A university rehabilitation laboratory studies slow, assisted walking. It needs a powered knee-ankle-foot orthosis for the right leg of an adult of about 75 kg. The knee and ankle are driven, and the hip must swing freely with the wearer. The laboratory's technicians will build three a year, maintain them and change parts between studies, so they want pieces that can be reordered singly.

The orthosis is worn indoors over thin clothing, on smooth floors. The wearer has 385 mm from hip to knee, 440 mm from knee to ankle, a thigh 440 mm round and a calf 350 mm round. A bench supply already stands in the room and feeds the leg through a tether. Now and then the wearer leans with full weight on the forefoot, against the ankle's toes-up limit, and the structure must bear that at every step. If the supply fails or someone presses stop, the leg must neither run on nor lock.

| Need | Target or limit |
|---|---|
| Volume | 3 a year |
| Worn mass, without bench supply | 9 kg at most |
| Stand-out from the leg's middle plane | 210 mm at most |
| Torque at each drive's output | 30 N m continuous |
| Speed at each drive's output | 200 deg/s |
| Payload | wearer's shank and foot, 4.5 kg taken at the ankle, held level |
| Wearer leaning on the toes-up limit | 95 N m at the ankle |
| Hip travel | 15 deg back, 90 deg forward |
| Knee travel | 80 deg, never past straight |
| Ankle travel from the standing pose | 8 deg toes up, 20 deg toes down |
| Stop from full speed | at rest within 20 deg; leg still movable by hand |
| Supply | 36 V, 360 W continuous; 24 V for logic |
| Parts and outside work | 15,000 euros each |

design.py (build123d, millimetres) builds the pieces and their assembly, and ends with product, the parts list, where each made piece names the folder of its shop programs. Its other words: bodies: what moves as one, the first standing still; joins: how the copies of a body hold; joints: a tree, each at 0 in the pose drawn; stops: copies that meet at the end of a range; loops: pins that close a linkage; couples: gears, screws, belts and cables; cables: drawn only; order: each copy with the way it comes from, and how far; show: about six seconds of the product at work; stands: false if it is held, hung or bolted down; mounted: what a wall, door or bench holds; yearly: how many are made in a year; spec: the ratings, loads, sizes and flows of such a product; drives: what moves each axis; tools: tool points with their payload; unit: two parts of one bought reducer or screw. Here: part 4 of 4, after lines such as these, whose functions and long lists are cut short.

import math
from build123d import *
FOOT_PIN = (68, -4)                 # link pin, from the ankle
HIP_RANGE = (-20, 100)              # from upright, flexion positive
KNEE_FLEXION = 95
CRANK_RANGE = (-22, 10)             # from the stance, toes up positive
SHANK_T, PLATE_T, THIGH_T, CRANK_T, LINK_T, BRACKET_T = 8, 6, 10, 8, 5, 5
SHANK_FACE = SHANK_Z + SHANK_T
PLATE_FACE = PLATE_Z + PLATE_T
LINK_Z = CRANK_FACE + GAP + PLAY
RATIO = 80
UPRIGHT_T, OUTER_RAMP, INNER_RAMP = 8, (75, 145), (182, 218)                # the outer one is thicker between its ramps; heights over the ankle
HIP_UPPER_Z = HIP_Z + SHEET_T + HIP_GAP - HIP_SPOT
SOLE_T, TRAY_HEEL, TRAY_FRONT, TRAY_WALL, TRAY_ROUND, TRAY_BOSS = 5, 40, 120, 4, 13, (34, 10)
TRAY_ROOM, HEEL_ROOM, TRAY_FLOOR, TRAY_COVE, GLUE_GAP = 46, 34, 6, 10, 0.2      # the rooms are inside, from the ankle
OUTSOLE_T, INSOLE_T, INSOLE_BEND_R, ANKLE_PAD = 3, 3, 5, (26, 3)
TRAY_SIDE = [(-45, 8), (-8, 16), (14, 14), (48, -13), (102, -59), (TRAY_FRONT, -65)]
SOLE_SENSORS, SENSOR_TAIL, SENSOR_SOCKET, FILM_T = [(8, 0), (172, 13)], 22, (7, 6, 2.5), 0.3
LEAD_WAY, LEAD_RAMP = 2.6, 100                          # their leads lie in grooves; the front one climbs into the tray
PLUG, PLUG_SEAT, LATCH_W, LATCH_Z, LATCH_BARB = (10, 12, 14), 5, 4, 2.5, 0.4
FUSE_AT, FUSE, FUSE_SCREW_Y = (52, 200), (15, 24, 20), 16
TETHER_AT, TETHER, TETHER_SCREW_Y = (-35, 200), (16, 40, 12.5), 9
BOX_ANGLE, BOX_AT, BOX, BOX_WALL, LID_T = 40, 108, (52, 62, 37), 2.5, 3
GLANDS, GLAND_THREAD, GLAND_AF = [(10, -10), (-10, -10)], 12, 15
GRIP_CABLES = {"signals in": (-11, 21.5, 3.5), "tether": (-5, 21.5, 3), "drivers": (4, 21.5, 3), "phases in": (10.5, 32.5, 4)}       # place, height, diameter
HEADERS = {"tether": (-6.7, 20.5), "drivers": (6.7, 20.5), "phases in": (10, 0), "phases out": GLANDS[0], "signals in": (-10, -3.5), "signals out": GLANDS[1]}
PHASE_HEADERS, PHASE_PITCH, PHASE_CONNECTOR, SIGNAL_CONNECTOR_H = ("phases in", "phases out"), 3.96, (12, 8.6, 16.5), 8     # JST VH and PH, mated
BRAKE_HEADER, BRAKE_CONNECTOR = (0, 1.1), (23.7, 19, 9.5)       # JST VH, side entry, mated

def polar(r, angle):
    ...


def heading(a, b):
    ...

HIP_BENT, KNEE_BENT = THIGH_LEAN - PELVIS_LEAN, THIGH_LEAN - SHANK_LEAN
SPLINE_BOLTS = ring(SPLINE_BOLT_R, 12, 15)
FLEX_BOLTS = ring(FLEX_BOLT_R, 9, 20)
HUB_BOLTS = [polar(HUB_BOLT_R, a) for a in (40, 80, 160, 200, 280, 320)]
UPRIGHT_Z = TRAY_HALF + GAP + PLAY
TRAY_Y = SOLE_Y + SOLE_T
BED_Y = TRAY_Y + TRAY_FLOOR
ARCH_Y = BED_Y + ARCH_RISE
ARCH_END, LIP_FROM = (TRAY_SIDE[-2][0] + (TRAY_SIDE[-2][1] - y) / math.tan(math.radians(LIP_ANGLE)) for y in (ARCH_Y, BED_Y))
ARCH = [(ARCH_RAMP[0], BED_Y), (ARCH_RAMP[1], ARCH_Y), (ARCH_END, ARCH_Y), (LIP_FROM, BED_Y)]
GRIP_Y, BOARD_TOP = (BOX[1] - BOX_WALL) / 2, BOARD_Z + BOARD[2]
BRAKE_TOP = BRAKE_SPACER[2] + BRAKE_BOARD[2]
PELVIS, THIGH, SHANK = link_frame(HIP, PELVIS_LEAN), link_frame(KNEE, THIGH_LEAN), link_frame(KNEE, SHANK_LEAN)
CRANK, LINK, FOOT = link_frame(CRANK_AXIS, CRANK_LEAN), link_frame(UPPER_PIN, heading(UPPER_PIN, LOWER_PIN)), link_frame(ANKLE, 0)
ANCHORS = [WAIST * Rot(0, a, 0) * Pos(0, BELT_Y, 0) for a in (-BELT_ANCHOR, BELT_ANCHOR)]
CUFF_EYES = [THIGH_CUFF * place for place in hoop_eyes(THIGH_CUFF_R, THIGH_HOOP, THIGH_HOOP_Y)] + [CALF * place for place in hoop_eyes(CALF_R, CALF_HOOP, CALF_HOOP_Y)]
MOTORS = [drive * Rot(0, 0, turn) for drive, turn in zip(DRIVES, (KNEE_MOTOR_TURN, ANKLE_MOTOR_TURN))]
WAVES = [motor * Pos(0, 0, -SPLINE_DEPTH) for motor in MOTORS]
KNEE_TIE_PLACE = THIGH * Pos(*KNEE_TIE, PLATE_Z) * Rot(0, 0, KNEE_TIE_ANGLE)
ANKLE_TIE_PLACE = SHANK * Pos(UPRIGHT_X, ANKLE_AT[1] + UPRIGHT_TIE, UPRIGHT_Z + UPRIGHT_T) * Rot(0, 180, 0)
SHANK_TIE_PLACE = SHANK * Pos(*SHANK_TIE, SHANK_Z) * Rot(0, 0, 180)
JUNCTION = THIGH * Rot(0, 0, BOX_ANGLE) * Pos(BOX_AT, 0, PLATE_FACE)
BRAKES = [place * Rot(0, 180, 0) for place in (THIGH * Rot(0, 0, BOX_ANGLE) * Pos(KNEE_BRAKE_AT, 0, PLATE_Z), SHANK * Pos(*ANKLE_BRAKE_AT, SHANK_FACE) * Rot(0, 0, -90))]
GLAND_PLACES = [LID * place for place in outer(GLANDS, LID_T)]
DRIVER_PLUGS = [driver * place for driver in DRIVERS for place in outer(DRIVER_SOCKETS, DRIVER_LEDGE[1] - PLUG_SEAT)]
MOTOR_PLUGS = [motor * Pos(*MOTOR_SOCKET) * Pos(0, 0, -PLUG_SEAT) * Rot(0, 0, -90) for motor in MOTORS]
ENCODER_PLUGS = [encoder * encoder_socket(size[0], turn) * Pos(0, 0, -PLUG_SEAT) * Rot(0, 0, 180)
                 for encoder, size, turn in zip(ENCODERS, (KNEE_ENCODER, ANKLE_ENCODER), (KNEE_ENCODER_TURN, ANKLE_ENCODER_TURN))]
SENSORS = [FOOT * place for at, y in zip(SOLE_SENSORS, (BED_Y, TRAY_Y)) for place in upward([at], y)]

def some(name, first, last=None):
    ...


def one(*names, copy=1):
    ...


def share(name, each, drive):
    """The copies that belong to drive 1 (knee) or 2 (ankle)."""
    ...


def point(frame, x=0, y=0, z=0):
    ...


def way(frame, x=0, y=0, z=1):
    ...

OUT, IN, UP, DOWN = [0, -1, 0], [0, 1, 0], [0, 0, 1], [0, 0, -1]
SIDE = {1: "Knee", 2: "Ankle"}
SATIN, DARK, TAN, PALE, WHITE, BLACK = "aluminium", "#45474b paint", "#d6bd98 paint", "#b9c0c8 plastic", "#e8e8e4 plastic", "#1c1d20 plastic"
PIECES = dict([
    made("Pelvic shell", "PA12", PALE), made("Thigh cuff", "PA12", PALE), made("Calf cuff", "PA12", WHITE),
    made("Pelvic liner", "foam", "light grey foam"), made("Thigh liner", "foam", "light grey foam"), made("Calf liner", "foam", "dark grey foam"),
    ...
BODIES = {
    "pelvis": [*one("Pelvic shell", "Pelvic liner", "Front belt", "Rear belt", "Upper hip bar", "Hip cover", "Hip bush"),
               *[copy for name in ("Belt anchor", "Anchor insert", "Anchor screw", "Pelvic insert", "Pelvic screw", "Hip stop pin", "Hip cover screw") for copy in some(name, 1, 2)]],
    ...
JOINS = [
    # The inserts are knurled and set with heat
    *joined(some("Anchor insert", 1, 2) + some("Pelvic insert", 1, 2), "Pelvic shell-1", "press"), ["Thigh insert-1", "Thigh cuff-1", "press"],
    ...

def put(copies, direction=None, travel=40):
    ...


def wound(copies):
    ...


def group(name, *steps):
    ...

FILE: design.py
def drive_steps(k, *first):
    side = SIDE[k]
    return group(
        f"{side} drive", put(f"{side} housing-1"), *first, put(share("Carrier dowel", 2, k), OUT), put(one("Bearing outer ring", "Bearing inner ring", copy=k), OUT, 50), put(f"Output hub-{k}", OUT, 60),
        put(f"Clamp ring-{k}", IN), put(share("Hub dowel", 2, k), IN), put(f"Spline carrier-{k}", OUT, 50),
        put(f"Flexspline-{k}", OUT, 50), put(share("Flexspline screw", len(FLEX_BOLTS), k), OUT, 50),
        put(f"Circular spline-{k}", OUT), put(share("Spline screw", len(SPLINE_BOLTS), k), OUT, 50), put(f"O-ring-{k}", OUT),
        group(f"{side} motor", put(f"{side} flange-1"), put(one("Motor stator", "Motor rotor", copy=k), OUT), put(share("Motor screw", 3, k), IN),
              group(f"{side} wave", put(f"Wave hub-{k}"), put(f"Wave generator-{k}", IN), put(share("Wave screw", 4, k), OUT)), put(f"@{side} wave", IN),
              put(f"Set screw-{k}", way(WAVES[k - 1], 1, 0, 0), 80),
              group(f"{side} bridge", put(f"Encoder bridge-{k}"), put(share("Bridge dowel", 2, k), IN)), put(f"@{side} bridge", OUT, 60), put(share("Bridge screw", 4, k), IN),
              put(one(f"{side} encoder", f"{side} encoder hub"), OUT), put(share("Encoder screw", 2, k), OUT)),
        put(f"@{side} motor", OUT), put(share("Flange screw", 4, k), OUT))


def pin_steps(pin, k):
    return [put(f"Pin thrust washer-{k}", OUT), put(pin, OUT)]


def cuff_steps(name, frame, k):
    """A cuff slides down into its hoops, and is screwed to their eyes; the nuts come down its middle."""
    steps = [put(name, way(frame, 0, 1, 0), 130)]
    for nut, fixing, eye in zip(share("Cuff nut", 4, k), share("Cuff screw", 4, k), CUFF_EYES[4 * k - 4:]):
        steps += [{"put": [nut], "path": [[-40 * v for v in way(eye)], [130 * v for v in way(frame, 0, 1, 0)]]}, put(fixing, way(eye), 20)]
    return steps


def brake_steps(k):
    return [put(share("Brake spacer", 2, k), IN, 20), group(f"{SIDE[k]} brake", put(f"Brake board-{k}"), put(one("Brake relay", "Brake connector", copy=k), IN)),
            put(f"@{SIDE[k]} brake", IN), put(f"Brake case-{k}", IN), put(share("Brake screw", 2, k), IN)]


# Screws go in with medium thread lock; each reducer is greased before its motor closes it.
# The hub screws clamp the bearing's inner ring across a gap: they are tightened crosswise to 3 N m and no more, so that shank bar and crank stay elastic.
ORDER = [
    put("Knee plate-1"), put(some("Knee buffer", 1, 2), OUT, 20),
    group("thigh bars", put("Lower hip bar-1"), put("Hip pin-1", IN), put("Thigh bar-1", IN), put(some("Hip bar screw", 1, 2), OUT)),
    put("@thigh bars", IN), put(some("Knee plate screw", 1, 4), IN),
    drive_steps(1), put("@Knee drive", OUT), put(some("Lug screw", 1, 4), OUT, 60),
    group("shank bar", put("Shank bar-1"), put("Knee dog-1", OUT), put("Knee dog screw-1", IN), put(some("Upright dowel", 1, 2), IN)), put("@shank bar", IN), put(share("Hub screw", len(HUB_BOLTS), 1), IN),
    put("Knee guard-1", IN), put(some("Guard screw", 1, 3), IN),
    drive_steps(2, put(some("Housing dowel", 1, 2), IN), put("Crank dog-1", IN), put("Stop screw-1", IN)),
    put("@Ankle drive", OUT), put(some("Lug screw", 5, 6), OUT, 60),
    group("crank", put("Crank-1"), put(some("Crank buffer", 1, 2), OUT), group("link", put("Link-1"), put(some("Link bush", 1, 2), IN)), put("@link", OUT), *pin_steps("Pivot pin-1", 1), put("Pin screw-1", IN)),
    put("@crank", IN), put(share("Hub screw", len(HUB_BOLTS), 2), IN),
    group("outer upright", put("Outer upright-1"), put("Ankle bush-1", IN)), put("@outer upright", IN), put([*some("Upright screw", 1, 2), "Lower upright screw-1"], OUT, 60),
    group("foot", put("Foot tray-1"), put("Side plate-1", IN, 35), put("Foot bracket-1", DOWN, 90), put(some("Side plate screw", 1, 4), OUT),
          put(some("Load washer", 1, 4), UP, 90), put(some("Bracket screw", 1, 2) + some("Front bracket screw", 1, 2), UP, 90), put("Heel tread-1", DOWN), put("Toe sole-1", DOWN), put("Outsole-1", DOWN),
          put(some("Sole sensor", 1, 2), UP, 100), put("Insole-1", UP, 100), put("Forefoot cover-1", UP, 80)),
    put("@foot", IN), *pin_steps("Pivot pin-2", 2), put("Foot pin washer-1", IN), put("Foot pin screw-1", IN), *pin_steps("Outer ankle pin-1", 3), put("Pin screw-2", IN, 30),
    put("Ankle pin-1", OUT, 30), put("Thrust washer-1", IN), put("Ankle pad-1", IN, 20), put("Ankle pad-2", OUT, 20),
    wound(one("Instep tab")), wound(one("Instep strap")), put("Sleeve nut-1", IN, 20), put("Sleeve nut-2", OUT, 20), put("Instep screw-1", OUT), put("Instep screw-2", IN),
    *brake_steps(1),
    put(some("Calf hoop", 1, 2), IN), put(some("Outer calf screw", 1, 4), IN),
    group("calf cuff", put("Calf cuff-1"), put(some("Calf insert", 1, 2), IN)), *cuff_steps("@calf cuff", SHANK, 2), put("Calf liner-1", way(SHANK, 0, 1, 0), 130),
    put("Calf strap-1", way(SHANK, 1, 0, 0), 80), put("Calf strap-2", way(SHANK, -1, 0, 0), 80),
    group("inner upright", put("Inner upright-1"), put("Bush-1", IN)), put("@inner upright", IN), put(some("Inner calf screw", 1, 2), IN), put("Keeper washer-1", IN), put("Keeper screw-1", IN),
    wound(one("Calf closure")),
    put(some("Thigh hoop", 1, 2), IN), put(some("Lower hoop screw", 1, 2) + some("Upper hoop screw", 1, 2), IN),
    group("thigh cuff", put("Thigh cuff-1"), put("Thigh insert-1", OUT)), *cuff_steps("@thigh cuff", THIGH, 1), put("Cuff top screw-1", OUT), put("Thigh liner-1", way(THIGH, 0, 1, 0), 170),
    wound(some("Front wrap", 1, 2) + some("Rear wrap", 1, 2)), wound(some("Thigh closure", 1, 2)),
    group("pelvis", put("Pelvic shell-1"), put(some("Pelvic insert", 1, 2), OUT), put("Pelvic liner-1", IN, 100),
          *[put(f"Anchor insert-{k}", way(ANCHORS[k - 1])) for k in (1, 2)], wound(one("Front belt")), wound(one("Rear belt")),
          *[put(f"{name}-{k}", way(ANCHORS[k - 1])) for k in (1, 2) for name in ("Belt anchor", "Anchor screw")]),
    group("upper hip bar", put("Upper hip bar-1"), put([*some("Hip stop pin", 1, 2), "Hip bush-1"], OUT), put("Hip cover-1", OUT), put(some("Hip cover screw", 1, 2), OUT)),
    put("Hip thrust washer-1", OUT), put("@upper hip bar", OUT), put("Hip thrust washer-2", OUT), put("Hip cap-1", OUT), put("Hip cap screw-1", OUT),
    put("@pelvis", IN), put(some("Pelvic screw", 1, 2), OUT),
    group("thigh carrier", put("Thigh carrier-1"), put("Tether socket-1", IN), put(some("Tether screw", 1, 2), OUT), put("Fuse holder-1", OUT), put(some("Fuse screw", 1, 2), OUT)),
    put("@thigh carrier", OUT), group("shank carrier", put("Shank carrier-1"), *brake_steps(2)), put("@shank carrier", OUT, 60),
    put(some("Carrier screw", 1, 5), OUT, 60), put(some("Driver", 1, 2), OUT, 60), put(some("Driver screw", 1, 8), OUT, 60),
    put("Junction box-1", OUT, 60), group("board", put("Gait board-1"), put(some("Phase connector", 1, 2), OUT)), put("@board", OUT), put("Cable grip-1", OUT),
    group("lid", put("Junction lid-1"), put(some("Gland", 1, 2), OUT), put(some("Gland nut", 1, 2), IN)), put("@lid", OUT), put(some("Junction screw", 1, 4), OUT, 60),
    put(some("Driver plug", 1, 10) + some("Motor plug", 1, 2), OUT), *[put(f"{SIDE[k]} encoder plug-1", way(ENCODER_PLUGS[k - 1])) for k in SIDE],
    {"put": one("Knee cable tie", "Shank cable tie", "Ankle cable tie"), "in_place": "tied"},
]

FRAMES = {"thigh": THIGH, "shank": SHANK, "foot": FOOT}


def via(body, *points):
    return [[body, point(FRAMES[body], *p)] for p in points]


def leaves(body, frame, x=0, y=0, z=0, along=(0, 0, 1)):
    return [[body, point(frame, x, y, z), way(frame, *along)]]


def from_plug(body, place, y=0):
    return leaves(body, place, 0, y, PLUG[2])


def to_plug(body, place):
    return leaves(body, place, z=PLUG[2], along=(0, 0, -1))


SIGNAL_TOP, PHASE_TOP = BOARD_TOP + SIGNAL_CONNECTOR_H, BOARD_TOP + PHASE_CONNECTOR[2]


def into_box(header, top=SIGNAL_TOP):
    """Through the grip, and in one arc down to its plug on the board."""
    x, height, _ = GRIP_CABLES[header]
    dive = 2 * heading((HEADERS[header][1], top), (GRIP_Y, height))
    return leaves("thigh", JUNCTION, x, GRIP_Y, height, (0, -1, 0)) + leaves("thigh", JUNCTION, *HEADERS[header], top, (0, *polar(-1, dive)))


def out_of_gland(k, top):
    return leaves("thigh", JUNCTION, *GLANDS[k], top) + leaves("thigh", GLAND_PLACES[k], z=23)


def into_brake(body, k, side):
    """The phases take one half of the plug, the logic the other."""
    return leaves(body, BRAKES[k], side * BRAKE_CONNECTOR[0] / 4, BRAKE_HEADER[1] + BRAKE_CONNECTOR[1], BRAKE_TOP + 4, (0, -1, 0))


def cable(d, finish, *runs):
    return {"d": d, "finish": finish, "through": [step for run in runs for step in run]}


def under_knee_tie(height):
    return leaves("thigh", KNEE_TIE_PLACE, 3.5, 0, PLATE_T + height, (0, 1, 0))


def under_shank_tie(height):
    """Round below the knee plate, and under the tie."""
    return leaves("shank", SHANK_TIE_PLACE, 12, -16, SHANK_T + height, (-0.8, 0.6, 0)) + leaves("shank", SHANK_TIE_PLACE, 3.5, 0, SHANK_T + height, (0, 1, 0))


def up_to_driver(x, y, *heights):
    return [step for z in heights for step in leaves("shank", SHANK, x, y, z)]


def under_ankle_tie(x):
    return leaves("shank", ANKLE_TIE_PLACE, x, 0, UPRIGHT_T + 1, (0, 1, 0))


def behind_heel(z):
    """Along a groove of the tray's floor, round its cove and up to its rim."""
    deep = LEAD_WAY / 2
    wall = -(HEEL_ROOM + deep) * math.sqrt(1 - (z / (TRAY_ROOM + deep)) ** 2)
    return [*leaves("foot", FOOT, wall + TRAY_COVE + deep, BED_Y - deep, z, (-1, 0, 0)), *[step for y in (BED_Y + TRAY_COVE, TRAY_SIDE[0][1]) for step in leaves("foot", FOOT, wall, y, z, (0, 1, 0))]]


def over_arch(z):
    """Up the slit in the lip, and along the groove over the arch."""
    corners = [(ARCH_END - INSOLE_BEND_R, ARCH_Y), ARCH[1], ARCH[0]]
    return [step for x, y in corners for step in leaves("foot", FOOT, x, y - LEAD_WAY / 2, z, (-1, 0, 0))]


def from_sensor(k, deep):
    return leaves("foot", SENSORS[k], -SENSOR_TAIL - SENSOR_SOCKET[1] / 2, 0, -deep, (-1, 0, 0))


GREY, GREEN = "#b4b7bd plastic", "#2f9a86 plastic"
# The bench supply is left out. It holds the mains fuse, the latching stop button with its contactor, and a shunt for what the motors feed back.
# Motor rail: 36 V, 17 A peak, through that contactor, the tether socket and the 15 A fuse to both drivers (5 A each, 10 A and 6.6 A peak; FEP cores of 1 mm2).
# Logic rail: 24 V, limited to 0.5 A at the bench, from the tether socket to the gait board, which makes 3.3 V; it goes on to the drivers in the CAN cables.
# The tether's five signal pins are that rail, its return, the stop loop and CAN, on which the bench computer gives its commands; the bus ends at the bench and at the shank driver.
# The drivers are enabled only while the stop loop is closed and the microcontroller, under its watchdog, holds RUN high.
# Knee motor, its Hall sensors and encoder (5 V from the driver): thigh driver, two grey loops, gait board, two green cables; the Hall cores leave the motor cable inside the box.
# Ankle motor and its Hall sensors: shank driver, white cable. Ankle encoder: shank driver, black cable. Sole sensors: the shank driver's analogue inputs.
# Each brake board has two black leads from its driver's plugs: the three phases, and the logic rail with ENABLE (17 mA for the relay's coil).
# When ENABLE falls (stop button, watchdog) or the tether is lost, the relay rests and closes the phases through 0.22 ohm each: a joint stops from 200 degrees a second within 16, at 106 N m at most.
# This brake needs no supply and only damps: it holds nothing, and a leg without power can still be bent slowly. The microcontroller also drops RUN when a joint runs over its speed.
# The encoders count turns without power (the knee takes 21), so both angles are known at switch-on; they are zeroed on the bench, and checked against a stop before each wearing.
# From them the drivers ramp each joint down to 60 degrees a second over the last 20 before a stop, which leaves 1.3 J; a knee buffer takes 5 J within the reducer's momentary 180 N m.
# The two cables across the knee are tied on both sides of it, and bow out with 30 mm to spare when the leg is straight.
CABLES = [
    cable(5, WHITE, leaves("thigh", THIGH, TETHER_AT[0] - 3, TETHER_AT[1] - TETHER[1] / 2, 75, (0, -1, 0)),
          via("thigh", (-37, 145, 75), (-52, 118, 80), (-46, 97, 98), (-20, 100, 110), (4, 122, 106), (34, 134, 100), (51, 158, 99)), leaves("thigh", THIGH, FUSE_AT[0], FUSE_AT[1] - FUSE[1] / 2, 99, (0, 1, 0))),
    cable(3.5, "black rubber", leaves("thigh", THIGH, FUSE_AT[0], FUSE_AT[1] + FUSE[1] / 2, 99, (0, 1, 0)), via("thigh", (55, 236, 100), (54, 255, 113), (43, 250, 131), (33, 234, 125)), to_plug("thigh", DRIVER_PLUGS[0])),
    cable(5, GREY, leaves("thigh", THIGH, FUSE_AT[0] + FUSE[0] / 2, FUSE_AT[1], 98, (1, 0, 0)),
          via("thigh", (87, 195, 105), (102, 171, 123), (86, 146, 128), (56, 128, 126), (24, 108, 118), (-10, 92, 108), (-38, 77, 95)), under_knee_tie(2.5), via("thigh", (-84, 32, 110), (-100, -10, 133)),
          via("shank", (-90, -56, 120), (-69, -79, 95)), under_shank_tie(2.5), up_to_driver(-32, -128, 99, 114), via("shank", (-30, -133, 125), (-27, -143, 130), (-24, -154, 125), (-23, -158, 114)), to_plug("shank", DRIVER_PLUGS[5])),
    cable(4, GREY, from_plug("thigh", DRIVER_PLUGS[1]),
          via("thigh", (42, 208, 127), (74, 196, 133), (94, 172, 135), (80, 151, 136), (52, 134, 132), (20, 111, 123), (-12, 95, 113), (-39, 78, 100)), under_knee_tie(7), via("thigh", (-84, 34, 116), (-101, -10, 139)),
          via("shank", (-90, -58, 126), (-68, -81, 101)), under_shank_tie(7), up_to_driver(-34, -124, 100, 120), via("shank", (-32, -132, 138), (-29, -150, 145), (-25, -168, 138), (-23, -175, 120)), to_plug("shank", DRIVER_PLUGS[6])),
    cable(4, GREY, from_plug("thigh", DRIVER_PLUGS[2]),
          via("thigh", (43, 190, 123), (72, 181, 119), (103, 180, 109), (131, 180, 110), (151, 163, 114), (153, 134, 119), (129, 116, 121), (102, 127, 121), (78, 131, 120), (64, 118, 119.5)), into_box("phases in", PHASE_TOP)),
    cable(3.5, GREY, from_plug("thigh", DRIVER_PLUGS[3]),
          via("thigh", (42, 174, 121), (70, 168, 112), (104, 164, 106), (138, 156, 104), (162, 138, 105), (165, 114, 110), (146, 100, 115), (116, 110, 114), (90, 124, 112), (62, 127, 114), (43, 110, 114)), into_box("signals in")),
    cable(3, "black rubber", from_plug("thigh", DRIVER_PLUGS[4]), via("thigh", (34, 152, 119), (42, 134, 115), (53, 114, 107)), into_box("drivers")),
    cable(3, "black rubber", leaves("thigh", THIGH, TETHER_AT[0] + 4, TETHER_AT[1] - TETHER[1] / 2, 75, (0, -1, 0)),
          via("thigh", (-28, 150, 75), (-28, 131, 80), (-19, 119, 93), (8, 116, 96), (36, 114, 102)), into_box("tether")),
    cable(4, GREEN, out_of_gland(0, PHASE_TOP), via("thigh", (95, 54, 172), (86, 18, 178), (60, -10, 177), (12, -23, 176), (-21, -21, 177), (-37, -41, 180), (-24, -58, 176), (-12, -55, 161)), to_plug("thigh", MOTOR_PLUGS[0])),
    cable(2, GREEN, leaves("thigh", JUNCTION, *GLANDS[0], BOX[2] - 7, (-1, 0, -0.4)), leaves("thigh", JUNCTION, GLANDS[1][0] + 5, GLANDS[1][1], SIGNAL_TOP, (-0.3, 0, -1))),
    cable(4, GREEN, out_of_gland(1, SIGNAL_TOP), via("thigh", (83, 43, 168), (82, 10, 169), (74, -22, 164), (56, -39, 164), (38, -36, 164)), to_plug("thigh", ENCODER_PLUGS[0])),
    cable(5, WHITE, from_plug("shank", DRIVER_PLUGS[7]), via("shank", (-14, -190, 132), (14, -180, 152), (48, -170, 165), (84, -177, 170), (105, -196, 160)), to_plug("shank", MOTOR_PLUGS[1])),
    cable(3.5, "black rubber", from_plug("shank", DRIVER_PLUGS[8]), via("shank", (-20, -214, 128), (-8, -228, 148), (13, -231, 157)), to_plug("shank", ENCODER_PLUGS[1])),
    cable(2, "black rubber", from_sensor(0, LEAD_WAY / 2), behind_heel(SOLE_SENSORS[0][1]), via("foot", (-38, 23, 9), (-36, 33, 34), (-17, 39, 52), (2, 49, 55)), under_ankle_tie(7),
          via("shank", (-31, -345, 54), (-41, -305, 61), (-45, -276, 82), (-42, -256, 106), (-32, -238, 120)), leaves("shank", DRIVER_PLUGS[9], -2, 0, PLUG[2], (0, 0, -1))),
    cable(2, "black rubber", from_sensor(1, LEAD_WAY / 2), leaves("foot", FOOT, TRAY_FRONT + 6, TRAY_Y - LEAD_WAY / 2, SOLE_SENSORS[1][1], (-1, 0, 0)),
          over_arch(SOLE_SENSORS[1][1]), behind_heel(SOLE_SENSORS[1][1]), via("foot", (-35, 21, 20), (-30, 29, 40), (-13, 35, 53), (5, 47, 55)), under_ankle_tie(4),
          via("shank", (-28, -345, 54), (-39, -308, 58), (-42, -279, 80), (-39, -259, 104), (-28, -240, 120)), leaves("shank", DRIVER_PLUGS[9], 2, 0, PLUG[2], (0, 0, -1))),
    # The brakes' leads
    cable(3.5, "black rubber", from_plug("thigh", DRIVER_PLUGS[2], -4),
          via("thigh", (29, 180, 122), (25, 159, 118), (26, 147, 104), (31, 134, 88), (42, 118, 77), (53, 100, 72)), into_brake("thigh", 0, 1)),
    cable(2, "black rubber", from_plug("thigh", DRIVER_PLUGS[4], -4), via("thigh", (25, 141, 118), (27, 134, 100), (35, 137, 90), (52, 123, 75), (62, 107, 72)), into_brake("thigh", 0, -1)),
    cable(3.5, "black rubber", from_plug("shank", DRIVER_PLUGS[7], 4.4),
          via("shank", (-27, -178, 121), (-33, -160, 120), (-40, -140, 106), (-46, -133, 84), (-44, -144, 70), (-41, -174, 68)), into_brake("shank", 1, 1)),
    cable(2, "black rubber", from_plug("shank", DRIVER_PLUGS[6], 3.5),
          via("shank", (-25, -165, 115), (-31, -146, 112), (-38, -132, 93), (-41, -138, 78), (-41, -150, 72), (-43, -187, 72)), into_brake("shank", 1, -1)),
]


def hinge(name, on, moves, frame, z, **more):
    return {"name": name, "type": "hinge", "on": on, "moves": moves, "at": point(frame, z=z), "axis": OUT, **more}


# Each drive: 109 mN m/A x 80 x 70% is 6.1 N m/A. 5 A give 30 N m; the knee's driver peaks at 10 A, and the ankle's is set to 6.6 A.
# The ankle's linkage and stop are sized for the wearer instead: 95 N m on the toes-up stop, 1,650 N in the link.
# On 36 V a joint turns at 234 degrees a second unloaded, 200 under 22 N m and 188 under 30 N m.
RATED, PEAKS, SPEED = 30, {1: 60, 2: 40}, 200

product = {
    "name": "Powered knee-ankle-foot orthosis",
    "yearly": 3,
    "pieces": PIECES,
    "bodies": BODIES,
    "joins": JOINS,
    "joints": [
        # The hip swings freely: the wearer's leg holds it, moves it and lifts the foot clear of the floor
        hinge("hip", "pelvis", "thigh", PELVIS, HIP_UPPER_Z, range=[a - HIP_BENT for a in HIP_RANGE], holds_by="load", lifted=True),
        hinge("knee", "thigh", "shank", THIGH, PLATE_FACE, range=[KNEE_BENT - KNEE_FLEXION, KNEE_BENT]),
        hinge("knee rotor", "thigh", "knee rotor", MOTORS[0], 0),
        hinge("ankle drive", "shank", "crank", CRANK, SHANK_FACE, range=list(CRANK_RANGE)),
        hinge("ankle rotor", "shank", "ankle rotor", MOTORS[1], 0),
        hinge("link pin", "crank", "link", LINK, LINK_Z + LINK_T / 2),
        hinge("ankle", "shank", "foot", FOOT, UPRIGHT_Z + UPRIGHT_T / 2),
    ],
    "loops": [{"between": ["link", "foot"], "at": point(FOOT, *FOOT_PIN, LINK_Z + LINK_T / 2), "axis": OUT}],
    "couples": [{"follows": f"{SIDE[k].lower()} rotor", "drive": joint, "ratio": -RATIO, "between": one("Wave generator", "Flexspline", copy=k), "unit": True} for k, joint in ((1, "knee"), (2, "ankle drive"))],
    "stops": [
        *[{"joint": "hip", "at": a - HIP_BENT, "between": one("Lower hip bar", "Hip stop pin")} for a in HIP_RANGE],
        *[{"joint": "knee", "at": KNEE_BENT - a, "between": ["Knee dog-1", pad]} for a, pad in zip((KNEE_FLEXION, 0), some("Knee buffer", 1, 2))],
        *[{"joint": "ankle drive", "at": a, "between": ["Crank dog-1", pad]} for a, pad in zip(CRANK_RANGE[::-1], some("Crank buffer", 1, 2))],
    ],
    "drives": [{"joint": joint, "by": one("Motor stator", "Motor rotor", copy=k), "rated": RATED, "peak": PEAKS[k], "speed": SPEED, "brake": False}
               for k, joint in ((1, "knee"), (2, "ankle drive"))],
    # The wearer's shank and foot, 4.5 kg, lie in calf cuff and tray; all of it is taken at the ankle
    "tools": [{"on": "Foot tray-1", "at": point(FOOT), "payload_kg": 4.5}],
    "cables": CABLES,
    "order": ORDER,
    # It is worn: the wearer's pelvis holds the shell
    "stands": False,
    "mounted": ["Pelvic shell-1"],
    "show": [
        {"move": {"hip": -16, "knee": 4, "ankle drive": 6}, "seconds": 0.8},
        {"move": {"hip": -12, "knee": -30, "ankle drive": -18}, "seconds": 0.7},
        {"move": {"hip": 22, "knee": -48, "ankle drive": 4}, "seconds": 0.9},
        {"move": {"hip": 24, "knee": 12, "ankle drive": 2}, "seconds": 0.9},
        {"move": {"hip": 62, "knee": -72, "ankle drive": 8}, "seconds": 1.4},
        {"move": {"hip": 0, "knee": 0, "ankle drive": 0}, "seconds": 1.3},
    ],
    "spec": {"grams": 7000, "volts": 36, "watts": 360, "loads": [{"joint": joint, "newton_metres": RATED} for joint in ("knee", "ankle drive")] + [{"joint": "ankle", "newton_metres": 95}]},
}
